**Background**

A magnet laboratory measures small magnet blocks one at a time. It needs a three-axis positioning bench that moves a block past a field probe, with a taut upright wire beside it for a second kind of measurement. The present hand-set stands are slow and do not repeat well enough.

**Goals**

- Sample travel of at least 300 mm front to back and 180 mm left to right, at 300 mm/s. Probe travel of at least 90 mm upright, at 10 mm/s.
- Carry a 2 kg sample and a 5 kg probe head.
- Return the sample to a level position within 5 µm.
- Hold blocks 40 ±0.3 mm wide without tools, with one face free for the probe.
- Hold at least 650 mm of free wire, each end adjustable by hand by 15 mm upright and sideways. The sample must reach the wire; resetting the bench by hand for this is acceptable.
- Load samples standing, at 900 to 1,150 mm above the floor.
- After a stop command or power loss, both level motions rest within 50 mm.

**Constraints**

- Five benches a year. Parts and labour: about €60,000 each, without the control rack.
- Room: 1,650 mm wide, 1,250 deep, 1,750 high, all motion included. Floor limit: 2,000 kg. Nothing over 300 kg can be carried in.
- Temperature-controlled laboratory with dry compressed air at 6 bar. The control rack stands on the left and supplies 48, 24 and 5 V through M12 leads. No mains on the bench.
- The table takes existing fixtures: M8 holes on a 100 mm grid. Probe heads bolt to four M6 holes on a 100 mm square. The standard probe has a 10 mm shank.
- The maker is a small instrument workshop. It cannot finish precision guideways longer than 300 mm, and this volume pays for no dedicated tooling.

The designer's answer:

**What 5 µm at the sample means**

The sample must reach a probe and a wire, so it sits well to one side of its guides. At the right end of travel it is 791 mm from the front-to-back (Y) scale. A 5 µm error there is 5/791,000 = 6.3 µrad of yaw. Over guide points 350 mm apart that is 2.2 µm. This figure chooses the guides.

The loading height fixes the base. Sub-plate, two beams, two carriages, arm and fixture add 420 mm, so a table at 600 mm puts the fixture's top at 1,020 mm.

**Choosing the layout**

| Choice | Taken | Alternative and why it loses |
|---|---|---|
| Axes | Sample on crossed X and Y slides, probe on its own Z stage | Z stacked on X: about 9 kg more on X, whose worst pad already carries most of its rating |
| Place of Z | Beside the Y beam, right rear corner | Behind the beam: 110 mm cable loops + 850 beam + 285 foot = 1,245 mm deep before Z's own cables |
| Guides | Air pads on granite, linear motors | Recirculating rails: small rocking as balls enter the load uses up the 2.2 µm |
| Base | Concrete poured in place in a steel form | Granite block: 0.88 × 1.09 × 0.6 m × 3,050 = 1,755 kg, cannot be carried in |
| Column | Hung on the base's right side | Base widened 225 mm under it: table plate 330 kg, bench over 2,100 kg |

A welded frame could be carried in, but Y's motor, even held to 125 N, would shake it. On about 1,560 kg of base and table the reaction gives only 0.08 m/s².

**A base that arrives in pieces**

Two bent 4 mm shells are welded at two corners. The form has no bottom, so it is filled where it will stand. Ten anchors are cast in. The 35 mm steel table plate weighs about 262 kg. It is levelled on three jack screws in 15 mm of grout and tightened once that has set.

**Air slides and the overhanging arm**

The workshop cannot lap long guideways, so a stone works supplies both beams: lapped slabs bonded on plinths, 850 × 175 × 100 and 610 × 125 × 100 mm. The Y beam stands on three lands so that its base cannot bend it.

Each carriage has twelve pads: four above, four below, two on each side. One of each opposed pair is fixed on a stud or set by it. The other stands on disc springs, which keep the preload through temperature changes.

The arm is a 45 × 90 profile reaching 490 mm past its carriage. A 20 N sample, 487 mm from the bracket, bends it 20 × 487³/(3 × 70,000 × 408,000) = 0.027 mm. This is upright and steady for a given sample.

Tipping loads the pads harder. With X fully right, the moment about the Y beam is about 48 Nm: carriage 13 kg at 90 mm, arm 5.5 at 250, fixture 1.7 at 690, sample 2 at 669, less the X beam. The worst top pad carries (66 × 9.81 + 4 × 140)/4 + 48/(4 × 0.053) = about 530 N of its 660 N, and some 15 N more from the load's offset along the beam. The same sum on X, offsets both ways included, gives about 195 N of 220 N.

**Drive and stopping**

| Axis | Need | Provided |
|---|---|---|
| Y | 66 kg at 300 mm/s | 125 N, 450 N peak; at peak it could stop in 0.3²/(2 × 6.8) = 6.6 mm, but the pads allow less (see the trade-offs) |
| X | about 22 kg at 300 mm/s | 70 N, 270 N peak; at peak it could stop in about 4 mm, but here too the pads allow less |
| Z | about 8 kg, 80 N | 1,060 N from 0.4 Nm on a 2 mm lead; 10 mm/s at 300 rpm |

If Y runs into an end damper with its motor at peak force, the damper takes 3.0 J of motion plus 450 N × 10 mm = 7.5 J, of its 9 J.

Level axes need no brake. A stop brakes the motors, and after 0.25 s vents the pads, so the carriages settle on the stone. After a power cut Y coasts about 30 mm while the pads vent, then slides 3.0 J/350 N = 9 mm. The 350 N is an estimate. Z has a power-off brake.

Cover strips close the magnet pockets to a 4 mm slit.

**Clamping a block with its rear face free**

The block lies against a dowelled fence and a stop pin, and its rear face stands 2 mm beyond the plate. A lever turns a 40 mm eccentric with 1.5 mm throw. Over 60° it closes on blocks from 39.6 to 40.5 mm. The small throw makes it self-locking.

**Wire holders set by hand**

Four like dovetail slides give each wire end 20 mm upright and sideways. A 0.5 mm pitch spindle moves 0.014 mm for 10° of knob. A spring of 98 to 157 N takes up backlash and exceeds the roughly 40 N that a lift carries. Acetal bars insulate the wire.

The strokes alone do not reach the wire. The arm is loosened and slid right in its slot nuts by at least 176 mm; the brackets still hold it fully at 240 mm.

**Making five a year**

With no tooling to pay for, pieces are milled, turned, sawn or bent from stock.

| Pieces | Material | Process and what it asks |
|---|---|---|
| Base shells, cable shelf | Mild steel S235 | Cut, bent, welded, painted; two L-shaped shells |
| Table plate | Mild steel S235 | Flame-cut from ground plate, milled, tapped |
| Carriage plates, sub-plate, Z body, holders | Aluminium 6061-T6 | Milled, some anodised; pocket corners rounded for the cutter |
| Arm, column | Aluminium 6063-T6 | Slotted profile, sawn |
| Hood, covers | Aluminium 5052-H32 | Cut; the hood has two bends |
| Hand-slide nuts, gibs | Phosphor bronze | Milled; gib strip sawn first |
| Spindles, granite inserts | Stainless 303 | Turned |
| Wire bars, probe block, cable clamps | Acetal | Milled |

Pads, motors, scales, dampers, ball screw, Z rails and profile brackets are bought.

**Lines that move**

Two energy chains carry 6 mm lines at bend radii of 67.5 mm (Y) and 48 mm (X), clamped at both ends. Two air hoses arch freely to X. The rack plugs into fourteen M12 couplers on the left shelf, coded by kind of line; signal and stop lines share the A coding and differ in their number of poles.

**Assembly and service**

1. Pour the base, then level and grout the table.
2. Fit magnet tracks and dampers to the beams; bolt the Y guide to the table.
3. Lower the Y roof with the X beam on it, then slide in the cover strips.
4. Join the air tubes while the Y cheeks stand 60 mm off, then close them and set the studs.
5. Build the X carriage likewise, then arm, Z stage, column, wire and lines.

A hatch opens to the Y junction board. The magnet tracks are screwed from below, and each beam is screwed from below too, so replacing a track means lifting off the beam with the plate under it.

**Check against the brief**

| Target | Verdict |
|---|---|
| Travel and speed | Speed met: 300, 300 and 10 mm/s. Y and X limits trip 11 mm before each end: Y met, 340 − 22 = 318 mm for 300; X missed, 200 − 22 = 178 mm for 180, until its buffer rods are 2 mm shorter and its limit magnets 2 mm further out. Z has 100 mm between buffers for 90; that its limits leave 90 is to be tested |
| Payload, 2 and 5 kg | 5 kg met: Z needs 80 N of 1,060 N; 2 kg met for probe work at rest and with one axis at a time driven or braked, at up to 125 N on Y or 35 N on X, with little margin on the X pads; missed with both axes braked at once and in a run onto a damper |
| 5 µm repeatability | To be tested; the 791 mm offset is the weak point, and the arm grows 0.58 m × 23 µm/m = 13 µm per °C, so the buyer must say how steady the room is |
| Blocks 40 ±0.3 mm, one face free | Met: 39.6 to 40.5 mm |
| Wire length and setting | Met: at least 724 mm between guides for 650, 20 mm of travel upright and sideways for 15 |
| Sample reaches the wire | By hand reset; missed with the full 2 kg, which leaves the X pads no margin and unloads a corner of both carriages |
| Loading height | Met: 1,020 mm, within 900 to 1,150 |
| Rest within 50 mm | Y about 24 mm when braked at 125 N, X about 28 mm at 35 N, on power loss Y about 39 mm and X, with an estimated 180 N, about 30 + 1.0 J/180 N = 36 mm; all to be tested; missed if an amplifier fails to brake |
| Room | Met without the screen: about 1,470 × 1,105 × 1,570 mm, arm slid 240 mm right included; whether the screen fits into the 180 × 145 × 180 mm left over must be checked |
| Floor limit | Met without the screen: the pieces add up to about 1,805 kg of 2,000 |
| Carried pieces | Met: heaviest about 262 kg of 300 |
| Table, probe and supply interfaces | Met: M8 on 100 mm, M6 on a 100 mm square, 10 mm bore, M12 with only 48, 24 and 5 V, so no mains; air regulated to 5 bar |
| €60,000 | Not costed; served by the concrete base, stock profiles and four like hand slides; parts, labour and screen must be priced |

Trade-offs, and what they leave open:

- A 450 N stop on Y overloads side pads rated at 220 N. The 22 kg on X then push sideways with 150 N, centred 139 mm from their carriage's middle, so an X side pad carries 140 N of preload + 150/2 + 150 × 0.139/0.28 = about 290 N. With X fully right, a Y side pad reaches 140 + 450 × 0.074/0.35 = 235 N. So Y's amplifier is limited to the rated 125 N, where the X side pad carries about 180 N and Y stops in 24 mm and 0.16 s. X's is limited to 35 N, half its rating, where it stops in 28 mm and 0.19 s; the 0.25 s before venting covers both. At 270 N X would load a Y side pad with 140 + 270/2 = 275 N. Even 70 N, with the mass on X about 230 mm above those pads, takes 70 × 0.23/(4 × 0.053) = 76 N off a Y top pad that carries only 302 − 226 − 15 = 61 N with X fully right. A run onto a damper at full speed still brakes Y with 3.0 J/10 mm = 300 N, which loads an X side pad with about 240 N. X is braked there with 1.0 J/10 mm = 100 N, which at the right end takes 100 × 0.23/(4 × 0.053) = 108 N off the Y top pad that carries only 61 N, and so unloads it. X's side pads must be rated above those 240 N, and the new pads above and below (next point) must bear such a run too. An amplifier that fails to brake lets its carriage coast 75 mm before the pads begin to vent; Y then rests only after about 75 + 30 + 9 = 114 mm, well past the 50 mm allowed. The relay must therefore skip its delay when a carriage doesn't slow, and notice it within (50 − 39)/300 = 0.037 s. Whether the 0.2 l reservoir holds the pads up for 0.25 s after the air supply fails is to be tested.
- At the wire, with the arm slid 176 mm, the worst pads rise to about 615 N (Y) and 220 N (X, its full rating), and the opposite corners are unloaded. Lighter blocks are advised there until tested. Before release both carriages need longer, rectangular pads above and below, with more preload, to carry 2 kg there and to brake both axes at once; the stone beside the magnet pockets has no width left for larger round ones. Sizes and preload have to be worked out. The sample works in front of the wire, with only 16 − 11 = 5 mm of Y travel from the front limit before it touches; if the measurement needs more, the wire arms must be shorter. The warning tape that hangs there must be untied first.
- The fixture passes the column with 25 mm clearance, too little for a hand. Samples are loaded with the axes parked and the pads vented. The bench may not run without a clear screen round the moving parts and the wire, with a sliding door that unlocks only when all axes rest and keeps the motors off while open; it has to fit the room and adds to the cost. The stop button, now behind the column, must move to the outside of the screen. The model does not have these changes yet: it still has the round pads and the stop button behind the column, and it lacks the screen.
- Z can push far harder than it needs to, so at set-up its current is limited to the least that lifts a 5 kg head at 10 mm/s. That lessens the harm, but 80 N at the tip would still break the standard probe's 4 mm stem: 80 × 82/6.3 = about 1,040 MPa. The probe needs a holder that gives way first, which isn't in the model yet.
- The motor magnets' stray field at the probe must be measured.

design.py (build123d, millimetres) builds the pieces and their assembly, and ends with product, the parts list, where each made piece names the folder of its shop programs. Part 1 of 5:

FILE: design.py
"""Cartesian positioning bench: crossed air slides on granite, a vertical probe stage and a taut wire."""
import math
from collections import defaultdict
from contextlib import contextmanager
from functools import cache, wraps
from itertools import product as grid
from types import SimpleNamespace as Sizes

from build123d import *


def both(size):
    return (-size, size)


def row(count, pitch, middle=0):
    return [middle + pitch * (i - (count - 1) / 2) for i in range(count)]


# ------------------------------------------------------------------ standard sizes
PITCH = {3: 0.5, 4: 0.7, 5: 0.8, 6: 1, 8: 1.25, 10: 1.5, 12: 1.75}
CLEARANCE = {3: 3.4, 4: 4.5, 5: 5.5, 6: 6.6, 8: 9, 12: 13.5}
COUNTERBORE = {3: 6.5, 4: 8, 5: 10, 6: 11, 8: 15, 12: 20}
CAP_HEAD = {3: (5.5, 2.5), 4: (7, 3), 5: (8.5, 4), 6: (10, 5), 8: (13, 6), 12: (18, 10)}  # ISO 4762: head, key
HEAD_SINK = 0.5  # of a cap head below its face
LEAD_IN = 0.3  # at tapped and reamed mouths
SEAT_LEAD_IN = 0.5
BRUSH_BREAK = 0.25  # the cut edges of long profiles and sheets, too large for the tumbler, are brushed before coating
DRILL_POINT = 140
GLUE_GAP = 0.1
PRESS = 0.02  # a dowel's own hole is reamed so much under size
DOWEL_SLOT, DOWEL_SLOT_PLAY = 1, 0.04  # where two dowels locate a piece, the second stands in a slot, so much longer and wider
MODULE, SLOT_W, SLOT_LIP, SLOT_ROOM, SLOT_DEPTH, CORE_D = 45, 10, 6, 20, 14.5, 10.2  # 45 series, slot 10, M12 cores
SOCKET_THREAD = (12, 1)  # M12 round connectors, IEC 61076-2; a plug enters only a socket of its own coding
CODINGS = {"Motor": "L-coded, 4 + earth, 16 A", "Drive": "T-coded, 4-pole, 12 A", "Signal": "A-coded, 12-pole, 1.5 A", "Stop": "A-coded, 8-pole, 2 A", "Data": "X-coded, 8-pole"}

# ------------------------------------------------------------------ base; origin at the front left corner
BLOCK_W, BLOCK_D, BLOCK_H = 880, 1090, 565
SHELL_T = 4  # the concrete is poured into a steel form, braced meanwhile, that stays on
GROUT_T = 15  # the plate is levelled in a bed of grout on three jack screws, and tightened when that has set
CORE_H, SHELL_H = BLOCK_H - GROUT_T, BLOCK_H - 2
ANCHOR_D, ANCHOR_L, ANCHOR_FOOT_D, ANCHOR_FOOT_L, ANCHOR_THREAD_L = 20, 70, 32, 8, 24
ANCHOR_KEY_D, ANCHOR_KEY_Z = 8, -48  # a cross hole that the concrete fills, against turning
TABLE_T, TABLE_EDGE, TABLE_BREAK = 35, 2, 0.5
TABLE_Z = BLOCK_H + TABLE_T
GRID_X, GRID_Y = range(40, BLOCK_W, 100), range(40, BLOCK_D, 100)
TABLE_ANCHORS = [*grid((90, 290), (90, 890)), (690, 990), (790, 890)]
TABLE_JACKS = [(GRID_X[1], GRID_Y[1]), (GRID_X[1], GRID_Y[9]), (GRID_X[8], GRID_Y[5])]  # grid holes that are tapped through
JACK_PAD_D, JACK_PAD_T, TABLE_JACK_L = 40, 5, 30
SUB_W, SUB_Y, SUB_T = 380, (15, 975), 35
SUB_SCREWS = [*grid((GRID_X[0], GRID_X[3]), GRID_Y[:10]), *grid(GRID_X[1:3], GRID_Y[:1])]
SUB_DOWELS, SUB_DOWEL_SINK = [(20, 95), (360, 95)], 14
SUB_SLOT_H = 12  # from below, for the left dowel; the right one is taller and enters first
POST_X, POST_T, POST_H = (335, 390), 18, 70
POST_SCREWS = [(x, SUB_Y[1] - POST_T / 2) for x in (345, 370)]
DAMPER_AT = (358, SUB_T + 55)
EARTH_AT = (90, 150)

# ------------------------------------------------------------------ air slides; x along the beam, z up from its top, -y the side in view
BEAM_H = 100
AIR = 0.03  # the studs set the film to 0.01; it is drawn as the least running fit
GAP = 1  # between a beam and the plates that pass it
# middle: of the stroke, and offset: of the carriage as drawn, both from the beam's middle
Y = Sizes(length=850, width=175, travel=340, middle=-30, offset=-90, coil=240, horn=25, coil_screws=(48, 96), flange=43, groove=(30, 44), tongue=200,
          top_pad=(65, 20), top_at=(175, 53), side_at=175, under_pad=40, under_at=(75, 66.5),
          feet=[(-290, -55), (-290, 55), (290, 0)], pins=both(290), plate_screws=60, manifold=65, scale=122)
X = Sizes(length=610, width=125, travel=200, middle=0, offset=25, coil=150, horn=20, coil_screws=(15, 45), flange=46, groove=(34, 28), tongue=130,
          top_pad=(40, 13), top_at=(156, 41), side_at=140, under_pad=25, under_at=(48, 49),
          feet=list(grid(row(2, 240, 10), both(22))), pins=row(2, 240, 10), plate_screws=40, manifold=42, scale=81.5)
LAND_D, LAND_H = 40, 0.5  # the Y beam stands on three lands, so that its base can't bend it
PIN_D, PIN_SINK = 6, 10  # each beam is pushed against two pins before it is screwed down
Y_BEAM_AT = (230, 520, TABLE_Z + SUB_T + BEAM_H)
ROOF_Z = 30  # underside of both roofs
PAD_D, PAD_H, SIDE_PAD_Z, PAD_PORT_Z, PAD_PORT_L = 40, 13, -22, 5.5, 6
# Every pad tilts on a ball. Those on studs guide the carriage and trim its squareness; those opposite stand on bonded feet,
# whose disc springs, pressed in 0.6, keep the preload through tolerances, load and changes of temperature
PAD_NECK, PAD_FOOT_D, PAD_FOOT_H = 1, 16, 4
STUD, STUD_NECK, STUD_NUT_ROOM, STUD_NUT_SINK = (10, 0.75), 3.5, 26, 8
POCKET_W, POCKET_H = 28, 54  # for the magnet track
TRACK_W, TRACK_H, TRACK_MODULE, YOKE_T, YOKE_BASE, POLE_PITCH, MAGNET = 26, 52, 120, 5, 10, 15, (12, 4, 36)
TRACK_SCREW_SINK = 14
SLIT, COVER_W, COVER_T, COVER_LAP = 4, 20, 1.5, 6  # two flush strips close the pocket to a slit that no finger enters
COVER_END_ROOM = 1  # at each end of a strip, for the stone's rebate is cut to 0.7
COIL_T, COIL_DIP, COIL_HEAD_W, COIL_HEAD_Z, NECK_T, NECK_Z = 6, 41, 24, 13, 3, (-3, 2)
HORN_DIP = 22  # the carrier's ends meet the dampers
END_PLATE_T, END_PLATE_H, END_REBATE = 12, 30, 10
BUFFER_D, BUFFER_L, BUFFER_ROD_D, BUFFER_ROD_L = 12, 12, 16, 50
# Y, 66 kg at 300 mm/s with its motor at peak force, brings 7.5 J into a damper of 9 J; the end of the damper's stroke is the end of the range
DAMPER_D, DAMPER_STROKE, END_DAMPER_L, END_DAMPER_STUD, PLUNGER_D, PLUNGER_L, BUTTON_D, BUTTON_L = 14, 10, 50, 12, 4, 30, 10, 6
INSERTS = {8: (16, 22), 6: (12, 16)}  # thread: diameter, length
MANIFOLD_W, MANIFOLD_H, PORT_PITCH, BARB_L = 36, 18, 12, 8
BARB_D, FEED_BARB_D, FEED_REACH = 3, 4.5, 70  # for tubes 4 x 2.5 and 6 x 4; the feed stands out of the cheek
PORT_Z = ROOF_Z - MANIFOLD_H / 2
MANIFOLD_SCREWS = [(-10, -6), (10, 6)]
TAPE_W, TAPE_T, TAPE_SPARE = 6, 0.2, 10
SENSOR_H, READHEAD, READHEAD_SCREWS, LIMIT, LIMIT_AT = 10, (30, 14), 10, (14, 12), 28
FLAG_D, FLAG_H, FLAG_LEAD = 6, 3, 7  # limit magnets; they trip 1 before a damper is touched, and the damper stops what the motor can't
BOARD_L, BOARD_W, BOARD_T, BOARD_SCREWS, BOARD_SPACER = 62, 26, 1.6, 26.5, 5
BOARD_PLUGS = {"J1": (-17, 6), "J2": (-3, 6), "J3": (8, 6), "J4": (19, 6)}  # lead out, two limits, thermistor
FACE_T, Y_FACE_EDGE_Z, X_FACE_EDGE_Z = 8, 10, 6

Y_CAR_L, Y_CAR_W, Y_ROOF_T, Y_SKIN_T, Y_KEEPER_T = 470, 300, 25, 10, 12
Y_TOP = ROOF_Z + Y_ROOF_T
Y_ROOF_L, Y_ROOF_W = Y_CAR_L - 2 * FACE_T, Y_CAR_W - 2 * Y_SKIN_T
Y_KEEPER_TOP = -Y.flange - PAD_H - PAD_NECK
Y_BOTTOM = Y_KEEPER_TOP - Y_KEEPER_T
CHEEK_L, CHEEK_FACE, CHEEK_BOSS, CHEEK_BOSS_W = 420, 118, Y.width / 2 + PAD_H + PAD_NECK, 60
Y_CHEEK_SCREWS, Y_KEEPER_SCREWS, Y_SCREW_LINE = (-175, -110, 110, 175), (-150, -60, 60, 150), 128
Y_FACE_SCREWS = list(grid((-85, -28, 28, 85), (Y_TOP - 6,)))
Y_SOCKETS, Y_EARTH_SCREW = [(81, 32), (105, 32)], (42, 13)
Y_CHANNEL = Sizes(end=-110, y=(70, 114), depth=12)  # for the leads under the roof
Y_BOARD_AT, Y_LEAD_SLOT = (-62, 6), (96, 106, 16)
HATCH = Sizes(size=(104, 46), window=(76, 34), t=6, r=11, screws=45, play=0.2)  # it carries the Y junction board
Y_SCALE_BAR = Sizes(x=(-417, 380), y=row(2, 16, Y.scale), screws=list(grid((-340, -250, 250, 350), (Y.scale,))))

X_BEAM_AT = (220, 437.5, Y_BEAM_AT[2] + Y_TOP + BEAM_H)
X_CAR_L, X_ROOF_T, X_FRONT_T, X_REAR_T, X_TABLE_T, X_TABLE_BACK, X_BOTTOM = 370, 20, 20, 25, 13, 157.5, -78
X_INSIDE = X.width / 2 + GAP
X_ROOF_TOP = ROOF_Z + X_ROOF_T
X_TOP = X_ROOF_TOP + X_TABLE_T
X_RECESS = Sizes(length=330, depth=11, z=(-75, 28))  # for pads, keeper and tubes
X_KEEPER_L, X_KEEPER_TOP = 310, -X.flange - PAD_H - PAD_NECK
X_WALL_SCREWS, X_WALL_ROWS = row(4, 92), (41, -66)
X_FACE_SCREWS = list(grid(both(18), X_WALL_ROWS[:1]))
X_SOCKETS, X_FACE_VENT = list(grid(row(3, 30), (21,))), (-17.5, 7)
X_TABLE_SCREWS = [*grid(both(70), both(45)), *grid(both(120), (0,))]
X_BOARD_AT, X_LEAD_HOLE = (-60, -10), (-110, 18)
X_SCALE_BAR = Sizes(x=both(135), y=(73.5, 96), screws=list(grid(both(105), (89.5,))))
HOOD_T, HOOD_Z, HOOD_SCREWS = 1.5, -30, (100, 140)
HOSE_LANES = (104, 118)

# ------------------------------------------------------------------ energy chains; origin under the fixed end's pivot, x toward the bend
LINE_D, LANES = 6, row(6, 8)  # chain-rated lines; they bend to 8 diameters on X and 11 on Y
CLAMP_L, CLAMP_W, CLAMP_H, CLAMP_SCREWS = 68, 16, 7, 29
SQUEEZE = 0.4  # of a cable in its clamp
CHAIN_W, CHAIN_H, LINK_L, LINK_T, LINK_PIN_D, CROSS_BAR = 56, 20, 20, 2, 6, (8, 2)
TONGUE_T, CHAIN_CLAMP = 3, -22  # of the bracket at each end, which lies under a cable clamp
X_CHAIN = Sizes(at=(127, 310, Y_BEAM_AT[2] + Y_TOP), links=16, radius=48, lead=-43)  # lead: of the moving end's pivot
Y_CHAIN = Sizes(at=(36, 393, TABLE_Z + SUB_T), links=20, radius=67.5, lead=55.5)
LOOP_BRACKET = Sizes(x=(-195, -105), z=(-45, -4), t=11, arm=24, screws=[(-138, -36), (-115, -36)])
CHAIN_BAR = Sizes(y=(-36, 99), w=25, t=8, screws=(66, 89))  # it carries the Y chain's moving end
CLIP_X, CLIP_Z, CLIP_T, CLIP_TAB = -140, (-51, -41), 1, 10  # the Y lines' clips on the left cheek

# ------------------------------------------------------------------ arm and fixture; on the X carriage
ARM_X, ARM_Y = (-355, 675), 27.5
ARM_TOP = X_TOP + MODULE
ARM_BRACKETS = both(92.5)
BRACKET_T, BRACKET_RIB = 6, 4
FIXTURE_L, FIXTURE_Y, FIXTURE_T = 150, (-50, 100), 22  # from here on the origin is the arm's tip, on its top
FIXTURE_SCREWS = list(grid((-125, -15), both(MODULE / 2)))
FIXTURE_EDGE_HOLE = (-57, 9)
LEVER_AT, LEVER_ANGLE, LEVER_RANGE = (-55, 70), 225, (0, 60)  # from shut to open
LEVER_L, LEVER_W, PIVOT_D, PIVOT_L, PIVOT_SINK, WAVE_GAP, LEVER_STOP_R = 110, 14, 10, 20, 9, 0.6, 40  # the pivot's shoulder is let into the plate
LEVER_T = PIVOT_L - PIVOT_SINK - WAVE_GAP
# the lever's eccentric clamps a sample block 39.6 to 40.5 wide; at 27 throws to its diameter it locks itself even when oiled
CAM_R, CAM_THROW, CAM_ANGLE, CAM_BITE, SAMPLE_W = 20, 1.5, -15, 0.6, 40
HANDLE_L, HANDLE_D, HANDLE_SINK, BALL_D, BALL_FLAT = 60, 6, 15, 16, 7
# the block lies against the fence and a stop pin; its rear face is free for the probe
SAMPLE_AT = (LEVER_AT[0] - CAM_R - CAM_BITE - SAMPLE_W / 2, FIXTURE_Y[1] + 2 - SAMPLE_W / 2)
FENCE, FENCE_SCREWS, FENCE_DOWELS = (60, 16, 10), 22, 8
FENCE_AT = (SAMPLE_AT[0] - (SAMPLE_W + FENCE[1]) / 2, FIXTURE_Y[1] - FENCE[0] / 2)

# ------------------------------------------------------------------ vertical stage; origin on the screw's axis, on the pedestal
FOOT_W, FOOT_Y, FOOT_T = 300, (-180, 105), 22
RISER_FRONT, RISER_T = -73, 28
PEDESTAL_W, PEDESTAL_Y, PEDESTAL_H, PEDESTAL_WALL, PEDESTAL_TOP = 200, (-60, 85), 127, 35, 30
Z_AT = (735, 985, TABLE_Z + FOOT_T + RISER_T + PEDESTAL_H)
FOOT_GRID = list(grid(row(12, 25), row(4, 25, -130)))
FOOT_SCREWS = [(x - Z_AT[0], y - Z_AT[1]) for x, y in grid(GRID_X[6::2], GRID_Y[9:])]
RISER_SCREWS = list(grid(both(137.5), (-42.5, 82.5)))
PEDESTAL_SCREWS = list(grid(both(80), (-42.5, 67.5)))
Z_W, Z_H, Z_FRONT, Z_BACK, Z_END_T, Z_BASE_W = 135, 478, -33, 35, 18, 164
Z_WALL_T, Z_WALL_FRONT, Z_FLOOR, Z_STEP = 6, -15, 21, 19
Z_END_SCREWS = list(grid((-55, -22, 22, 55), (28,)))
Z_BASE_SCREWS = list(grid(both(75), (-20, 20)))
Z_COVER_W, Z_COVER_T, Z_COVER_SCREWS = 114, 1.5, list(grid(both(45), (Z_END_T / 2, Z_H - Z_END_T / 2)))
Z_TRAVEL, Z_MIDDLE, Z_POSE, Z_LEAD, Z_GEAR = 100, 260, 240, 2, 10
RAIL_X, RAIL_L, RAIL_W, RAIL_H, RAIL_SCREWS = 38, 280, 15, 10, row(7, 40)  # miniature guide size 15
RUNNER, RUNNER_H, RUNNER_Z, RUNNER_SCREWS = (32, 12, 42), 16, 52, list(grid(both(12.5), both(10)))
SADDLE_W, SADDLE_H, SADDLE_FRONT, SADDLE_SINK, LUG = 117, 150, -31, 24, (42, 17, 34)
SADDLE_BACK = Z_FLOOR - RUNNER_H
BALL_SCREW_D, BALL_NUT, BALL_NUT_FLANGE = 12, (24, 28), (40, 26, 6)
BALL_NUT_SCREWS = [(16 * math.cos(math.radians(a)), 16 * math.sin(math.radians(a))) for a in (30, 150, 210, 330)]
BEARING_BLOCK_W, BEARING_BLOCK_SCREWS, BEARING_BLOCK_DOWELS, Z_BUFFER_Y = 48, 17, 8, -22
Z_REACH = (SADDLE_H + Z_TRAVEL) / 2 + BUFFER_L
FIXED_BLOCK_Z = (Z_MIDDLE + Z_REACH, Z_MIDDLE + Z_REACH + 26)
FLOATING_BLOCK_Z = (Z_MIDDLE - Z_REACH - 18, Z_MIDDLE - Z_REACH)
THRUST_BEARING, FLOATING_BEARING = (8, 22, 7), (6, 19, 6)  # 708 and 626
RETAINER, RETAINER_SCREWS, RING_PROUD = (44, 30, 5), 16, 0.1  # it bears on the outer rings, not on the block
COUPLING_D, COUPLING_L, COUPLING_Z, SHAFT_D = 20, 30, 462, 6
MOTOR_D, FLANGE_H, GEARHEAD_L, MOTOR_L, BRAKE_L, ENCODER_L = 38, 15, 48, 45, 15, 19
FLANGE_PILOT, MOTOR_SCREWS = (24, 3), list(grid(both(11), both(11)))
Z_SOCKETS = list(grid(both(38), (0,)))
Z_FLAG_AT, Z_BOARD_Z, Z_LEAD_HOLE = (15, -70), 50, (-45, 72)
Z_PLATE_Y, Z_PLATE_LEG, Z_PLATE_SCREWS, Z_PLATE_GRID = (-50, -38), -16, list(grid((-23.5,), both(RUNNER_Z))), 50
GAUGE, GAUGE_Z, GAUGE_SCREWS = (18, 28, 280), 266, 130
GAUGE_HEAD, GAUGE_HEAD_Z, GAUGE_HEAD_SCREWS = (15, 85), -12, list(grid((-44,), (-37, 13)))
PROBE_BLOCK, PROBE_BLOCK_Z, PROBE_BLOCK_SCREWS, PROBE_D, PROBE_Z = (36, 40, 60), -22, (-42, -24), 10, -8

# ------------------------------------------------------------------ column; origin at the front left corner of the base
SPACER_T, SPACER_H, SPACER_Z = 15, 80, (65, 415)
SIDE_T, SIDE_Y, SIDE_Z = 30, (655, 1070), (10, 542)
SIDE_X = BLOCK_W + SPACER_T + SIDE_T
SIDE_ANCHORS = list(grid((735, 990), SPACER_Z))
SIDE_EDGE_HOLE_Z = 438
COLUMN_Y, COLUMN_Z = 820, (75, 1558)
COLUMN_X = SIDE_X + 2 * MODULE
COLUMN_BRACKETS = (160, 478)
JACK_AT, JACK_D = (SIDE_X + MODULE / 2, COLUMN_Y + 1.5 * MODULE), 32
SHOE, SHOE_Y, SHOE_SCREWS = (50, 5), (710, 940), list(grid((770, 830), (32,)))
CAMERA_PLATE = Sizes(x=(853, 1010), z=(862, 922), t=10, bracket=888, screws=892)
STOP_AT, STOP_BOX = (COLUMN_X, 1100), (60, 44, 58)  # behind the column, facing right, within reach of fixture and holders

# ------------------------------------------------------------------ wire holders; origin on the column's face, z away from the wire's middle
HOLDER_X, HOLDER_Z = 1029, (1415, 695)
HOLDER_W, BACK_PLATE_T, HOLDER_PLATE_T = 195, 14, 10
HOLDER_SCREWS = list(grid(both(79), both(79)))
BACK_PLATE_SCREWS = list(grid([COLUMN_X - HOLDER_X + x for x in both(1.5 * MODULE)], both(40)))
LIFT_Z, SHIFT_Z = 8, -8
SLIDE_L, SLIDE_W, SLIDE_H, SLIDE_TRAVEL, SLIDE_PLAY = 190, 70, 35, 20, 0.04  # the gib is set to no shake; the least running fit is drawn
SLIDE_BASE_H, DOVETAIL_W, DOVETAIL_H, DOVETAIL_ANGLE, DOVETAIL_ROOF = 17, 40, 10, 60, 27.5
GIB_L, GIB_T, GIB_ROOM, GIB_Z, GIB_SCREWS, GIB_DIMPLE = 166, 3.5, 3.8, (18, 26), row(3, 55), (4.2, 0.9)  # the middle screw also locks the slide
SLIDE_BASE_SCREWS, SLIDE_TABLE_HOLES, SLIDE_TABLE_LINE = list(grid(both(22), both(26))), (37.5, 75), 28
SLIDE_END_T, SLIDE_END_SCREWS = 12, list(grid(both(26), (8.5,)))
SPINDLE_Z, SPINDLE_THREAD, SPINDLE_D, SPINDLE_COLLAR, SPINDLE_X = 13, (6, 0.5), 8, (12, 4), (26, 74, 128)
NUT_X, NUT_L, NUT_W, NUT_SCREWS, NUT_CHANNEL = 50, 20, 16, 5.5, (18, 4)
SPRING_D, SPRING_WIRE, SPRING_SEATS, SPRING_FREE, SPRING_COILS = 13, 1.8, (28, 2), 113, 25  # 98 to 157 N, more than weight and friction
SPRING_L = NUT_X - NUT_L / 2 + sum(SPRING_SEATS)
KNOB_D, KNOB_L, KNOB_WAIST, KNOB_BORE_L, KNOB_SCREW = 22, 39, 18, 23, 8
THRUST_WASHER = (8.1, 15, 0.5)  # one behind the knob, one under the spindle's collar
CROSS_T, CROSS_Z = 12, (SHIFT_Z - SLIDE_W / 2, 104)
SHELF = Sizes(w=110, d=100, t=10, screws=22)
SHELF_Z = SHIFT_Z + SLIDE_W / 2
GUSSET = Sizes(h=60, d=95, t=12, tip=8, back=(20, 42), foot=(25, 50))
ROOT_W, ROOT_T = 92, 12
WIRE_ARM_W, WIRE_ARM_L, WIRE_ARM_Z, WIRE_ARM_SCREWS = 60, 212, (10, 30), 12
WIRE_BAR_W, WIRE_BAR_T, WIRE_BAR_PEGS = 100, 12, 27
FRAME_W, FRAME_D, FRAME_H, FRAME_WINDOW, FRAME_SCREWS = 70, 60, 55, (50, 26, 30), 30
STRIP, STRIP_SCREWS = (15, 5), 26
WHEEL_D, WHEEL_T, WHEEL_GROOVE = 20, 10, 1.5
# the warning tape: share of the way down, drift to the right, width, twist
RIBBON_T = 0.3
RIBBON = [(0.03, 12, 8, 10), (0.12, 17, 18, 20), (0.3, 19, 15, -25), (0.5, 26, 28, 5), (0.63, 26, 31, 15), (0.78, 23, 22, -20), (0.9, 17, 13, -25), (0.97, 11, 7, 0)]
RIBBON_TAIL = [(0.03, 15, 12, 0), (0.12, 26, 16, -10), (0.23, 32, 13, 5)]  # its loose end

# ------------------------------------------------------------------ cable shelf; origin at the front left corner of the base
TRAY_W, TRAY_Y, TRAY_T, TRAY_RIM, TRAY_LAP = 190, (235, 1080), 3, 25, 62
TRAY_Z = TABLE_Z + SUB_T
TRAY_SCREWS = list(grid((350, 650, 950), (TABLE_Z - TABLE_T / 2,)))
LEG_W, LEG_WALL, LEG_IN = 50, 3, 8
REAR_LINES, REAR_LANES = (5, 5, 5, 5, 5, 5, 3, 3), row(8, 7, 1034)  # along the back of the table
BRIDGE_AT, BRIDGE_L, BRIDGE_H = (140, sum(REAR_LANES) / len(REAR_LANES)), 80, 10
PANEL_X, PANEL_Y, PANEL_T, PANEL_H, PANEL_SCREWS = -152, (845, 1065), 18, 70, (880, 1000)  # the rack plugs in from the left
PANEL_SOCKETS = list(grid(row(7, 30, sum(PANEL_Y) / 2), (TRAY_Z + 20, TRAY_Z + 50)))
PANEL_LINES = {"air unit": "Stop", "X motor": "Motor", "X switches": "Signal", "X encoder": "Signal", "Y motor": "Motor", "Y feedback": "Signal", "camera supply": "Drive",
               "camera data": "Data", "stop button": "Stop", "gauge": "Signal", "Z encoder": "Signal", "Z drive": "Drive", "Z limits": "Signal", "probe": "Signal"}
AIR_X, AIR_Y, AIR_PORT_Z, AIR_PORT_L, UNIT_SCREWS = -160, {"Air regulator": 780, "Air reservoir": 690, "Dump valve": 600}, 12, 10, 16
REGULATOR, RESERVOIR, VALVE = (40, 50, 70), (50, 110), (40, 50, 40)

SIDES = {"+x": (1, 0, 0), "-x": (-1, 0, 0), "+y": (0, 1, 0), "-y": (0, -1, 0), "+z": (0, 0, 1), "-z": (0, 0, -1)}
TABLE = Pos(0, 0, TABLE_Z)
Y_BEAM = Pos(Y_BEAM_AT) * Rot(0, 0, 90)
Y_CAR = Y_BEAM * Pos(Y.offset, 0, 0)
X_BEAM = Pos(X_BEAM_AT)
X_CAR = X_BEAM * Pos(X.offset, 0, 0)
ARM_TIP = X_CAR * Pos(ARM_X[1], ARM_Y, ARM_TOP)
Z_STAGE = Pos(Z_AT)
Z_CAR = Z_STAGE * Pos(0, 0, Z_POSE)
X_RUN = Pos(X_CHAIN.at)
Y_RUN = Pos(Y_CHAIN.at) * Rot(0, 0, -90)


# ================================================================== features
HOLES = []  # the hole table of the piece in hand


def piece(make):
    """Builds a piece once and keeps its hole table with it."""
    @cache
    @wraps(make)
    def built(*args):
        HOLES.clear()
        part = make(*args)
        part.holes = list(HOLES)
        return part
    return built


def on(side, level, spots):
    """Places on a face, z pointing out of it; a spot gives the two other coordinates."""
    k = "xyz".index(side[1])
    return [Location(Plane((*s[:k], level, *s[k:]), x_dir=(0, 1, 0) if k == 0 else (1, 0, 0), z_dir=SIDES[side])) for s in spots]


def moved(spots, source, target):
    """Spots of one level frame as another sees them."""
    return [tuple(round(v, 3) for v in (target.inverse() * source * Pos(*s)).position)[:2] for s in spots]


def sketch(plane, corners):
    """A closed outline; a third number rounds that corner."""
    with BuildSketch() as outline:
        with BuildLine():
            Polyline(*[c[:2] for c in corners], close=True)
        make_face()
        for c in corners:
            if len(c) == 3:
                fillet(outline.vertices().sort_by_distance((*c[:2], 0))[0], c[2])
    return plane * outline.sketch


def prism(axis, span, corners, mode=Mode.ADD):
    plane = {"x": Plane.YZ.offset(span[0]), "y": Plane.XZ.offset(-span[0]), "z": Plane.XY.offset(span[0])}[axis]
    extrude(sketch(plane, corners), amount=span[1] - span[0], dir=SIDES["+" + axis], mode=mode)


def rectangle(u, v, *radius):
    return [(u[0], v[0], *radius), (u[1], v[0], *radius), (u[1], v[1], *radius), (u[0], v[1], *radius)]


def slab(x, y, z, mode=Mode.ADD):
    with Locations((min(x), min(y), min(z))):
        Box(*(abs(b - a) for a, b in (x, y, z)), align=Align.MIN, mode=mode)


def turned(profile, mode=Mode.ADD):
    """Revolves (radius, z) corners about z."""
    revolve(sketch(Plane.XZ, profile), Axis.Z, mode=mode)


def rod(places, d, length, mode=Mode.ADD):
    with Locations(*places):
        Cylinder(d / 2, abs(length), align=(Align.CENTER, Align.CENTER, Align.MIN if length > 0 else Align.MAX), mode=mode)


def hexagon(across, z, mode=Mode.ADD):
    with BuildSketch(Plane.XY.offset(z[0])) as flats:
        RegularPolygon(across / 2, 6, major_radius=False)
    extrude(flats.sketch, amount=z[1] - z[0], mode=mode)


def cut_holes(places, wall, **sizes):
    """Cuts holes whose wall runs through (radius, depth) corners, and enters them in the hole table."""
    section = sketch(Plane.XZ, [(0, 0), *[(r, -z) for r, z in wall], *([(0, -wall[-1][1])] if wall[-1][0] else [])])
    with Locations(*places):
        add(Solid.revolve(section.face(), 360, Axis.Z), mode=Mode.SUBTRACT)
    HOLES.extend(Sizes(at=tuple(p.position), out=tuple(p.z_axis.direction), **sizes) for p in places)


def point(d, depth):
    return [(d / 2, depth), (0, depth + d / 2 / math.tan(math.radians(DRILL_POINT / 2)))]


def drilled(places, d, depth, through=True):
    cut_holes(places, [(d / 2, 0), *([(d / 2, depth)] if through else point(d, depth))], kind="drill", d=d, depth=depth, through=through)


def flat_drilled(places, d, depth):
    cut_holes(places, [(d / 2, 0), (d / 2, depth)], kind="flat", d=d, depth=depth, through=False)


def tapped(places, d, depth, pitch=None, through=False, chamfered=True):
    pitch = pitch or PITCH[d]
    core = round(d - pitch + 0.001, 1)
    run_out = [] if through else [(core / 2, depth), *point(core, depth + 3 * pitch)]
    mouth = [(d / 2 + LEAD_IN, 0), (d / 2, LEAD_IN)] if chamfered else [(d / 2, 0)]
    cut_holes(places, [*mouth, (d / 2, depth), *run_out], kind="tap", d=d, depth=depth, through=through, pitch=pitch, core=core, chamfered=chamfered)


def threaded(places, d, depth):
    """Taps a hole that is there already."""
    cut_holes(places, [(d / 2 + LEAD_IN, 0), (d / 2, LEAD_IN), (d / 2, depth)], kind="tap", d=d, depth=depth, through=False, pitch=PITCH[d], core=None)


def counterbored(places, screw, depth, sink=None):
    d, wide, sink = CLEARANCE[screw], COUNTERBORE[screw], sink or screw + HEAD_SINK
    cut_holes(places, [(wide / 2, 0), (wide / 2, sink), (d / 2, sink), (d / 2, depth)], kind="counterbore", d=d, depth=depth, through=True, wide=wide, sink=sink)


def reamed(places, d, depth, through=False):
    """H7; a blind one is drilled 0.2 under size and 1 deeper."""
    end = [] if through else [(d / 2 - 0.1, depth), *point(d - 0.2, depth + 1)]
    cut_holes(places, [(d / 2 + LEAD_IN, 0), (d / 2, LEAD_IN), (d / 2, depth), *end], kind="ream", d=d, depth=depth, through=through)


def slotted(place, dowel, depth, through=False):
    """It runs along x, toward the other dowel, and so fixes the angle only."""
    d = dowel + DOWEL_SLOT_PLAY
    for width, deep, taper in ((d, depth, 0), (d + 2 * LEAD_IN, LEAD_IN, 45)):
        with BuildSketch(Plane(place)) as slot:
            SlotCenterToCenter(DOWEL_SLOT, width)
        extrude(slot.sketch, amount=-deep, taper=taper, mode=Mode.SUBTRACT)
    HOLES.append(Sizes(at=tuple(place.position), out=tuple(place.z_axis.direction), along=tuple(place.x_axis.direction),
                       kind="slot", d=d, wide=d + DOWEL_SLOT, depth=depth, through=through))


def seat(places, d, depth, bored=False, through=False):
    cut_holes(places, [(d / 2 + SEAT_LEAD_IN, 0), (d / 2, SEAT_LEAD_IN), (d / 2, depth)], kind="bore" if bored else "seat", d=d, depth=depth, through=through)


def cut_edges(part, t):
    """Of a sheet of that thickness: the edges of its narrow faces."""
    return part.faces().filter_by(GeomType.PLANE).filter_by(lambda f: 2 * f.area < t * f.outer_wire().length).edges()


def end_edges(part):
    """Of an upright piece of one section."""
    return part.faces().filter_by(Plane.XY).edges()


ORIGIN = [Location()]


# ================================================================== base
def shell(ports):
    x, y, t = BLOCK_W / 2, BLOCK_D / 2, SHELL_T
    with BuildPart() as p:
        prism("z", (0, SHELL_H), [(t - x, -y), (x, -y, 2 * t), (x, y), (x - t, y), (x - t, t - y, t), (t - x, t - y)])
        corner = p.edges().filter_by(Axis.Z).sort_by_distance((x, y, 0))[0]
        chamfer([*end_edges(p), corner], BRUSH_BREAK)
        if ports:
            drilled(on("+x", x, [(u - y, z) for u, z in ports]), CLEARANCE[12], t)
    return p.part


@piece
def make_front_shell():
    return shell(SIDE_ANCHORS)


@piece
def make_rear_shell():
    return shell([])


ANCHORS = [*on("+z", CORE_H, TABLE_ANCHORS), *on("+x", BLOCK_W - SHELL_T, SIDE_ANCHORS)]
ANCHOR_OUTLINE = [(0, 0), (ANCHOR_D / 2, 0), (ANCHOR_D / 2, ANCHOR_FOOT_L - ANCHOR_L), (ANCHOR_FOOT_D / 2, ANCHOR_FOOT_L - ANCHOR_L),
                  (ANCHOR_FOOT_D / 2, -ANCHOR_L), (0, -ANCHOR_L)]
ANCHOR_KEY, = on("+x", ANCHOR_D / 2, [(0, ANCHOR_KEY_Z)])
FORM_OUTLINE = [(SHELL_T, SHELL_T), (BLOCK_W - SHELL_T, SHELL_T, SHELL_T), (BLOCK_W - SHELL_T, BLOCK_D - SHELL_T), (SHELL_T, BLOCK_D - SHELL_T, SHELL_T)]


@piece
def make_anchor():
    with BuildPart() as p:
        turned(ANCHOR_OUTLINE)
        tapped(ORIGIN, 12, ANCHOR_THREAD_L)
        drilled([ANCHOR_KEY], ANCHOR_KEY_D, ANCHOR_D)
    return p.part


@piece
def make_core():
    """Concrete"""
    with BuildPart() as p:
        prism("z", (0, CORE_H), FORM_OUTLINE)
        cut_holes(ANCHORS, [(r, -z) for r, z in ANCHOR_OUTLINE[1:-1]], kind="cast")
        rod([anchor * ANCHOR_KEY * Pos(0, 0, 1) for anchor in ANCHORS], ANCHOR_KEY_D - 0.4, -ANCHOR_D - 2)
    return p.part


@piece
def make_jack_pad():
    with BuildPart() as p:
        rod(ORIGIN, JACK_PAD_D, JACK_PAD_T)
    return p.part


@piece
def make_grout():
    """The screws pass it in sleeves"""
    with BuildPart() as p:
        prism("z", (CORE_H, BLOCK_H), FORM_OUTLINE)
        rod(on("+z", CORE_H, TABLE_JACKS), JACK_PAD_D, JACK_PAD_T, Mode.SUBTRACT)
        drilled(on("+z", BLOCK_H, TABLE_JACKS), CLEARANCE[8], GROUT_T)
        drilled(on("+z", BLOCK_H, TABLE_ANCHORS), CLEARANCE[12], GROUT_T)
    return p.part


BRIDGE_SPAN = BRIDGE_L / 2 - 6
BRIDGE_SCREWS = [(BRIDGE_AT[0], BRIDGE_AT[1] + v) for v in both(BRIDGE_SPAN)]


@piece
def make_table_plate():
    with BuildPart() as p:
        slab((0, BLOCK_W), (0, BLOCK_D), (-TABLE_T, 0))
        chamfer(p.edges().group_by(Axis.Z)[-1], TABLE_EDGE)
        chamfer(p.edges().group_by(Axis.Z)[0], TABLE_BREAK)
        tapped(on("+z", 0, [spot for spot in grid(GRID_X, GRID_Y) if spot not in TABLE_JACKS]), 8, 16)
        tapped(on("+z", 0, TABLE_JACKS), 8, TABLE_T, through=True)
        counterbored(on("+z", 0, TABLE_ANCHORS), 12, TABLE_T)
        reamed(on("+z", 0, SUB_DOWELS), 8 - PRESS, SUB_DOWEL_SINK + 1)
        tapped(on("+z", 0, BRIDGE_SCREWS), 4, 8)
        tapped(on("-x", 0, [(y, z - TABLE_Z) for y, z in TRAY_SCREWS]), 8, 16)
    return p.part


def beam_pins(g):
    return list(grid(g.pins, ((g.width + PIN_D) / 2,)))


def clamp_screws(lead):
    """Of a chain's end."""
    return list(grid((lead + CHAIN_CLAMP,), both(CLAMP_SCREWS)))


Y_FEET, Y_PINS = moved(Y.feet, Y_BEAM, TABLE), moved(beam_pins(Y), Y_BEAM, TABLE)
Y_SCALE_FEET = moved(Y_SCALE_BAR.screws, Y_BEAM, TABLE)


@piece
def make_sub_plate():
    with BuildPart() as p:
        slab((0, SUB_W), SUB_Y, (0, SUB_T))
        counterbored(on("+z", SUB_T, SUB_SCREWS), 8, SUB_T)
        reamed(on("+z", SUB_T, SUB_DOWELS), 8, SUB_T, through=True)
        slotted(on("-z", 0, SUB_DOWELS)[0], 8, SUB_SLOT_H)
        counterbored(on("-z", 0, Y_FEET), 8, SUB_T)
        reamed(on("+z", SUB_T, Y_PINS), PIN_D - PRESS, PIN_SINK + 1)
        tapped(on("+z", SUB_T, Y_SCALE_FEET), 5, 12)
        tapped(on("+z", SUB_T, [*moved(clamp_screws(0), Y_RUN, TABLE), EARTH_AT]), 4, 11.5)
        counterbored(on("-z", 0, POST_SCREWS), 6, SUB_T)
    return p.part


@piece
def make_stop_post():
    with BuildPart() as p:
        slab(POST_X, (SUB_Y[1] - POST_T, SUB_Y[1]), (SUB_T, SUB_T + POST_H))
        tapped(on("-z", SUB_T, POST_SCREWS), 6, 13)
        tapped(on("-y", SUB_Y[1] - POST_T, [DAMPER_AT]), 12, POST_T, pitch=1, through=True)
    return p.part


DAMPER_L = SUB_Y[1] - POST_T - (Y_BEAM_AT[1] + Y.middle + Y.travel / 2 + CHEEK_L / 2)


def damper(stud, length, collar=()):
    """The case of a shock absorber; pushed home, the plunger lies flush with its nose."""
    r, button, stem = SOCKET_THREAD[0] / 2, BUTTON_D / 2 + 0.25, PLUNGER_D / 2 + 0.04
    with BuildPart() as p:
        turned([(0, -stud), (r, -stud), (r, 0), *(collar or [(DAMPER_D / 2, 0)]), (DAMPER_D / 2, length), (button, length), (button, length - BUTTON_L),
                (stem, length - BUTTON_L), (stem, length - PLUNGER_L), (0, length - PLUNGER_L)])
    return p.part


@piece
def make_damper():
    return damper(POST_T, DAMPER_L, [(9, 0), (9, 30), (DAMPER_D / 2, 30)])


@piece
def make_end_damper():
    return damper(END_DAMPER_STUD, END_DAMPER_L)


@piece
def make_plunger():
    with BuildPart() as p:
        turned([(0, -PLUNGER_L), (PLUNGER_D / 2, -PLUNGER_L), (PLUNGER_D / 2, -BUTTON_L), (BUTTON_D / 2, -BUTTON_L), (BUTTON_D / 2, 0, 1), (0, 0)])
    return p.part


# ================================================================== what both air slides share
def stroke_end(g):
    """From the beam's middle to the nose of a damper."""
    return g.travel / 2 + g.coil / 2 + g.horn


def pocket_end(g):
    return stroke_end(g) + 5


def track_screws(g):
    return list(grid(row(math.ceil((g.travel + g.coil) / TRACK_MODULE), TRACK_MODULE), (0,)))


def plate_inserts(g):
    spots = list(grid(both(g.plate_screws), (-END_PLATE_H / 2,)))
    return on("+x", g.length / 2 - END_REBATE, spots) + on("-x", END_REBATE - g.length / 2, spots)


def beam(g, lands=False):
    """A plain slab as thick as the flange, lapped on all four long faces, and then bonded on a plinth."""
    half, groove_h, groove_d = g.length / 2, *g.groove
    front, back = row(2, g.tongue + g.travel + 20, g.middle)
    with BuildPart() as p:
        slab(both(half), both(g.width / 2), (LAND_H * lands - BEAM_H, 0))
        chamfer(p.edges(), 1)
        if lands:
            rod(on("+z", -BEAM_H, g.feet), LAND_D, LAND_H)
        prism("z", (-POCKET_H, 0), rectangle(both(pocket_end(g)), both(POCKET_W / 2), 10), Mode.SUBTRACT)
        prism("z", (-COVER_T - GLUE_GAP, 0), rectangle(both(pocket_end(g) + COVER_LAP), both(COVER_W), 3), Mode.SUBTRACT)
        for s in both(1):
            slab((s * half, s * (half - END_REBATE)), both(g.width / 2), (-END_PLATE_H, 0), Mode.SUBTRACT)
            rod(on("+x", s * half, [(0, -END_PLATE_H / 2)]), BUFFER_ROD_D + 1, -s * (half - stroke_end(g)), Mode.SUBTRACT)
            # the plinth's waist lays the slab's underside bare for the lower pads
            waist = [(front, -g.flange), (front, -g.flange - groove_h, 6), (back, -g.flange - groove_h, 6), (back, -g.flange)]
            prism("y", sorted((s * g.width / 2, s * (g.width / 2 - groove_d))), waist, Mode.SUBTRACT)
        for thread, places in ((8, on("-z", -BEAM_H, g.feet)), (6, plate_inserts(g))):
            rod(places, INSERTS[thread][0] + GLUE_GAP, -INSERTS[thread][1], Mode.SUBTRACT)
        counterbored(on("-z", -BEAM_H, track_screws(g)), 5, BEAM_H - POCKET_H, TRACK_SCREW_SINK)
    return p.part


@piece
def make_y_beam():
    return beam(Y, lands=True)


@piece
def make_x_beam():
    return beam(X)


def cover_outline(g):
    end, edge = pocket_end(g) + COVER_LAP - COVER_END_ROOM, COVER_W - 2 * GLUE_GAP
    return [(-end, SLIT / 2), (end, SLIT / 2), (end, edge, 3), (-end, edge, 3)]


def cover_strip(g):
    with BuildPart() as p:
        prism("z", (0, COVER_T), cover_outline(g))
        chamfer(end_edges(p), BRUSH_BREAK)
    return p.part


@piece
def make_y_cover_strip():
    return cover_strip(Y)


@piece
def make_x_cover_strip():
    return cover_strip(X)


def insert_outline(thread):
    d, length = INSERTS[thread]
    return [(d / 2, 0), (d / 2, SEAT_LEAD_IN - length), (d / 2 - SEAT_LEAD_IN, -length)]


def insert(thread):
    length = INSERTS[thread][1]
    with BuildPart() as p:
        turned([(0, 0), *insert_outline(thread), (0, -length)])
        tapped(ORIGIN, thread, length, through=True)
    return p.part


@piece
def make_foot_insert():
    return insert(8)


@piece
def make_end_insert():
    return insert(6)


def end_plate(g):
    with BuildPart() as p:
        slab(both(g.width / 2), both(END_PLATE_H / 2), (0, END_PLATE_T))
        counterbored(on("+z", END_PLATE_T, grid(both(g.plate_screws), (0,))), 6, END_PLATE_T)
        tapped(on("-z", 0, [(0, 0)]), 4, 8.2)  # for the buffer rod
    return p.part


@piece
def make_y_end_plate():
    return end_plate(Y)


@piece
def make_x_end_plate():
    return end_plate(X)


ROD_STUD_L, RELIEF = 7, 1.5


def stud_outline(shoulder, length):
    """An M4 stud with its relief, from the tip."""
    return [(1.6, shoulder + length), (2, shoulder + length - 0.4), (2, shoulder + RELIEF), (1.5, shoulder + RELIEF), (1.5, shoulder)]


BUFFER_ROD_OUTLINE = [*stud_outline(0, ROD_STUD_L), (BUFFER_ROD_D / 2, 0), (BUFFER_ROD_D / 2, -BUFFER_ROD_L)]


@piece
def make_buffer_rod():
    with BuildPart() as p:
        turned([(0, ROD_STUD_L), *BUFFER_ROD_OUTLINE, (0, -BUFFER_ROD_L)])
        tapped(on("-z", -BUFFER_ROD_L, [(0, 0)]), 12, END_DAMPER_STUD + 2, pitch=1)
    return p.part


@piece
def make_buffer():
    with BuildPart() as p:
        turned([(0, -7), (2, -7), (2, 0), (BUFFER_D / 2, 0), (BUFFER_D / 2, BUFFER_L, 2), (0, BUFFER_L)])
    return p.part


def track(g):
    """A steel U with two facing rows of magnets."""
    length, inner, top = len(track_screws(g)) * TRACK_MODULE, TRACK_W / 2 - YOKE_T, TRACK_H - POCKET_H
    with BuildPart() as p:
        slab(both(length / 2), both(TRACK_W / 2), (-POCKET_H, top))
        slab(both(length / 2), both(inner), (YOKE_BASE - POCKET_H, top), Mode.SUBTRACT)
        with Locations(*grid(row(length // POLE_PITCH, POLE_PITCH), both(inner - MAGNET[1] / 2), (top - 2 - MAGNET[2] / 2,))):
            Box(*MAGNET)
        tapped(on("-z", -POCKET_H, track_screws(g)), 5, YOKE_BASE, through=True)
    return p.part


@piece
def make_y_track():
    return track(Y)


@piece
def make_x_track():
    return track(X)


def coil_screws(g):
    return [(u, 0) for x in g.coil_screws for u in both(x)]


def carrier_screws(g):
    return list(grid(both((g.coil + g.horn) / 2), (0,)))


def coil(g):
    with BuildPart() as p:
        slab(both(g.coil / 2), both(COIL_HEAD_W / 2), (NECK_Z[1], COIL_HEAD_Z))
        slab(both(g.coil / 2), both(NECK_T / 2), NECK_Z)
        slab(both(g.coil / 2), both(COIL_T / 2), (-COIL_DIP, NECK_Z[0]))
        tapped(on("+z", COIL_HEAD_Z, coil_screws(g)), 4, 8.5)
    return p.part


@piece
def make_y_coil():
    return coil(Y)


@piece
def make_x_coil():
    return coil(X)


def carrier(g):
    """It sits off the carriage's middle by as much as the stroke does off the beam's."""
    inner, outer = g.coil / 2 + 0.5, g.coil / 2 + g.horn
    with BuildPart() as p:
        slab(both(outer), both(COIL_HEAD_W / 2), (COIL_HEAD_Z, ROOF_Z))
        for s in both(1):
            slab((s * inner, s * outer), both(COIL_HEAD_W / 2), (NECK_Z[1], COIL_HEAD_Z))
            slab((s * inner, s * outer), both(NECK_T / 2), (-HORN_DIP, NECK_Z[1]))
        counterbored(on("+z", ROOF_Z, coil_screws(g)), 4, ROOF_Z - COIL_HEAD_Z)
        tapped(on("+z", ROOF_Z, carrier_screws(g)), 5, 12)
        drilled(on("+y", COIL_HEAD_W / 2, [(g.middle, PORT_Z)]), 7, COIL_HEAD_W)  # for the tube between the manifolds
    return p.part


@piece
def make_y_carrier():
    return carrier(Y)


@piece
def make_x_carrier():
    return carrier(X)


def pad(d, height, stud_end=0):
    """Porous air bearing: it runs on z = 0 and takes its air at +x."""
    neck, r, end = (height + STUD_NECK, STUD[0] / 2, stud_end) if stud_end else (height + PAD_NECK, PAD_FOOT_D / 2, height + PAD_NECK + PAD_FOOT_H)
    stud = [(3, height), (3, neck), (r, neck), (r, end), (0, end)]
    with BuildPart() as p:
        turned([(0, 0), (d / 2 - 0.5, 0), (d / 2, 0.5), (d / 2, height - 0.3), (d / 2 - 0.3, height), *stud])
        rod(on("+x", d / 2 - 1, [(0, PAD_PORT_Z)]), BARB_D, PAD_PORT_L + 1)
        if stud_end:
            hexagon(4, (stud_end - 5, stud_end), Mode.SUBTRACT)
    return p.part


LARGE_STUD_END, STUD_END = Y_TOP - 1, X_ROOF_TOP - 2


@piece
def make_large_pad():
    return pad(*Y.top_pad, LARGE_STUD_END)


@piece
def make_set_pad():
    return pad(PAD_D, PAD_H, STUD_END)


@piece
def make_bonded_pad():
    return pad(PAD_D, PAD_H)


@piece
def make_small_pad():
    return pad(X.under_pad, PAD_H)


def foot_seats(places):
    seat(places, PAD_FOOT_D + 2 * GLUE_GAP, PAD_FOOT_H + AIR)


def roof_screws(g):
    return [(u - g.middle, v) for u, v in carrier_screws(g)]


def top_pad_spots(g):
    return list(grid(both(g.top_at[0]), both(g.top_at[1])))


def manifold_screws(g):
    return [(u, s * g.manifold + v) for s in both(1) for u, v in MANIFOLD_SCREWS]


def roof_holes(g, top):
    """Pad studs, coil carrier and manifolds."""
    seat(on("+z", top, top_pad_spots(g)), STUD_NUT_ROOM, STUD_NUT_SINK)
    tapped(on("+z", top - STUD_NUT_SINK, top_pad_spots(g)), STUD[0], top - STUD_NUT_SINK - ROOF_Z, STUD[1], through=True)
    counterbored(on("+z", top, roof_screws(g)), 5, top - ROOF_Z)
    tapped(on("-z", ROOF_Z, manifold_screws(g)), 3, 8)


OUTLETS = [place for s in both(1) for place in on("+x" if s > 0 else "-x", s * MANIFOLD_W / 2, grid(row(3, PORT_PITCH), (0,)))]
INLETS = on("-y", -MANIFOLD_W / 2, [(0, 0)]) + on("+y", MANIFOLD_W / 2, [(0, 0)])


@piece
def make_manifold():
    """One gallery feeds three cross bores, each with an outlet at both ends."""
    with BuildPart() as p:
        Box(MANIFOLD_W, MANIFOLD_W, MANIFOLD_H)
        drilled(OUTLETS[:3] + INLETS[:1], 4.2, MANIFOLD_W)
        threaded(OUTLETS + INLETS, 5, 3.8)
        drilled(on("-z", -MANIFOLD_H / 2, MANIFOLD_SCREWS), CLEARANCE[3], MANIFOLD_H)
    return p.part


@piece
def make_barb(d=BARB_D, reach=0):
    with BuildPart() as p:
        turned([(0, -3.5), (2.5, -3.5), (2.5, 0), (3.4, 0), (3.4, reach + 3), (d / 2, reach + 3), (d / 2, reach + BARB_L), (0, reach + BARB_L)])
        hexagon(7, (reach, reach + 3))
        rod([Pos(0, 0, -3.5)], 2, reach + BARB_L + 3.5, Mode.SUBTRACT)
    return p.part


@piece
def make_gallery_plug():
    with BuildPart() as p:
        rod(ORIGIN, 5, -3.5)
        hexagon(7, (0, 3))
    return p.part


INLET_L = HOSE_LANES[1] + 8 - X.manifold - MANIFOLD_W / 2
INLET_PORTS = [(0, lane - X.manifold - MANIFOLD_W / 2) for lane in HOSE_LANES]


@piece
def make_twin_inlet():
    with BuildPart() as p:
        turned([(0, -3.5), (2.5, -3.5), (2.5, 0), (3.5, 0), (3.5, 35), (7, 35), (7, INLET_L), (0, INLET_L)])
        rod(on("-x", 0, INLET_PORTS), 12, 18)
    return p.part

def flags(g):
    return list(grid(row(2, g.travel + 2 * (LIMIT_AT - FLAG_LEAD), g.middle), (g.scale,)))


def scale_bar(g, bar, top, screw):
    """It is screwed down from above, so that it can be lined up, and shimmed to the readhead's 0.8 gap, in place."""
    with BuildPart() as p:
        slab(bar.x, bar.y, (-BEAM_H, top))
        seat(on("+z", top, flags(g)), FLAG_D + GLUE_GAP, FLAG_H)
        counterbored(on("+z", top, bar.screws), screw, BEAM_H + top)
    return p.part


Y_SCALE_Z, X_SCALE_Z = Y_BOTTOM - SENSOR_H - GAP, X_BOTTOM - SENSOR_H - GAP


@piece
def make_y_scale_bar():
    return scale_bar(Y, Y_SCALE_BAR, Y_SCALE_Z, 5)


@piece
def make_x_scale_bar():
    return scale_bar(X, X_SCALE_BAR, X_SCALE_Z, 4)


def scale_tape(g):
    with BuildPart() as p:
        slab(both(g.travel / 2 + TAPE_SPARE), both(TAPE_W / 2), (0, TAPE_T))
    return p.part


@piece
def make_y_scale():
    return scale_tape(Y)


@piece
def make_x_scale():
    return scale_tape(X)


def sensor(size, screws):
    with BuildPart() as p:
        slab(both(size[0] / 2), both(size[1] / 2), (0, SENSOR_H))
        counterbored(on("+z", SENSOR_H, grid(screws, (0,))), 3, SENSOR_H)
    return p.part


@piece
def make_readhead():
    return sensor(READHEAD, both(READHEAD_SCREWS))


@piece
def make_limit_sensor():
    return sensor(LIMIT, (0,))


def sensor_screws(g):
    return list(grid((*both(READHEAD_SCREWS), *both(LIMIT_AT)), (g.scale,)))


@piece
def make_limit_magnet():
    with BuildPart() as p:
        rod(ORIGIN, FLAG_D, FLAG_H)
    return p.part


@piece
def make_junction_board():
    with BuildPart() as p:
        slab(both(BOARD_L / 2), both(BOARD_W / 2), (0, BOARD_T))
        drilled(on("+z", BOARD_T, grid(both(BOARD_SCREWS), (0,))), 3.2, BOARD_T)
    return p.part


def board_screws(at):
    return [(at[0] + u, at[1]) for u in both(BOARD_SCREWS)]


# ================================================================== Y carriage
X_FEET, X_PINS = moved(X.feet, X_BEAM, Y_CAR), moved(beam_pins(X), X_BEAM, Y_CAR)
X_SCALE_FEET = moved(X_SCALE_BAR.screws, X_BEAM, Y_CAR)
Y_CLAMP_SCREWS = moved(clamp_screws(0), X_RUN, Y_CAR)
CHAIN_BAR_X = Y_CHAIN.lead + CHAIN_CLAMP
CHAIN_BAR_SCREWS = moved(grid((CHAIN_BAR_X,), CHAIN_BAR.screws), Y_RUN, Y_CAR)
CLIP_SCREWS = [(CLIP_X, z + v) for z, v in zip(CLIP_Z, both(CLIP_TAB))]


@piece
def make_y_roof():
    half = Y_ROOF_L / 2
    with BuildPart() as p:
        slab(both(half), both(Y_ROOF_W / 2), (ROOF_Z, Y_TOP))
        prism("z", (ROOF_Z, ROOF_Z + Y_CHANNEL.depth), rectangle((-half - 20, Y_CHANNEL.end), Y_CHANNEL.y, 11), Mode.SUBTRACT)
        roof_holes(Y, Y_TOP)
        counterbored(on("+z", Y_TOP, grid(Y_CHEEK_SCREWS, both(Y_SCREW_LINE))), 6, Y_ROOF_T)
        counterbored(on("-z", ROOF_Z, X_FEET), 8, Y_ROOF_T)
        reamed(on("+z", Y_TOP, X_PINS), PIN_D - PRESS, PIN_SINK + 1)
        tapped(on("+z", Y_TOP, Y_CLAMP_SCREWS + CHAIN_BAR_SCREWS + X_SCALE_FEET), 4, 11.5)
        tapped(on("+x", half, Y_FACE_SCREWS) + on("-x", -half, Y_FACE_SCREWS), 4, 10)
    return p.part


def side_pad_spots(g):
    return list(grid(both(g.side_at), (SIDE_PAD_Z,)))


def edge_screws(length, z):
    """Through the ends of a wall into the edges of both faces."""
    return list(grid(both((length - FACE_T) / 2), (z,)))


def cheek():
    """A skin with a thick middle, whose edges locate roof and keeper, and a boss for each side pad."""
    skin = Y_ROOF_W / 2
    slab(both(Y_CAR_L / 2), (skin, Y_CAR_W / 2), (Y_BOTTOM, Y_TOP))
    slab(both(CHEEK_L / 2), (CHEEK_FACE, skin), (Y_KEEPER_TOP, ROOF_Z))
    for s in both(1):
        slab((s * CHEEK_L / 2, s * (CHEEK_L / 2 - CHEEK_BOSS_W)), (CHEEK_BOSS, CHEEK_FACE), (Y_KEEPER_TOP, ROOF_Z - 20))
    tapped(on("+z", ROOF_Z, grid(Y_CHEEK_SCREWS, (Y_SCREW_LINE,))), 6, 13)
    tapped(on("-z", Y_KEEPER_TOP, grid(Y_KEEPER_SCREWS, (Y_SCREW_LINE,))), 6, 13)
    drilled(on("+y", Y_CAR_W / 2, edge_screws(Y_CAR_L, Y_FACE_EDGE_Z)), CLEARANCE[3], Y_SKIN_T)


@piece
def make_y_fixed_cheek():
    with BuildPart() as p:
        cheek()
        foot_seats(on("-y", CHEEK_BOSS, side_pad_spots(Y)))
    return p.part


Y_STUD_NUT = Y.width / 2 + X_ROOF_TOP - STUD_NUT_SINK
HATCH_Y = Y_CAR_W / 2 - HATCH.t
HATCH_SCREWS = [(Y_BOARD_AT[0] + u, Y_BOARD_AT[1]) for u in both(HATCH.screws)]


def hatch_outline(size, play=0):
    return rectangle(*(row(2, s - 2 * play, middle) for s, middle in zip(size, Y_BOARD_AT)), HATCH.r)
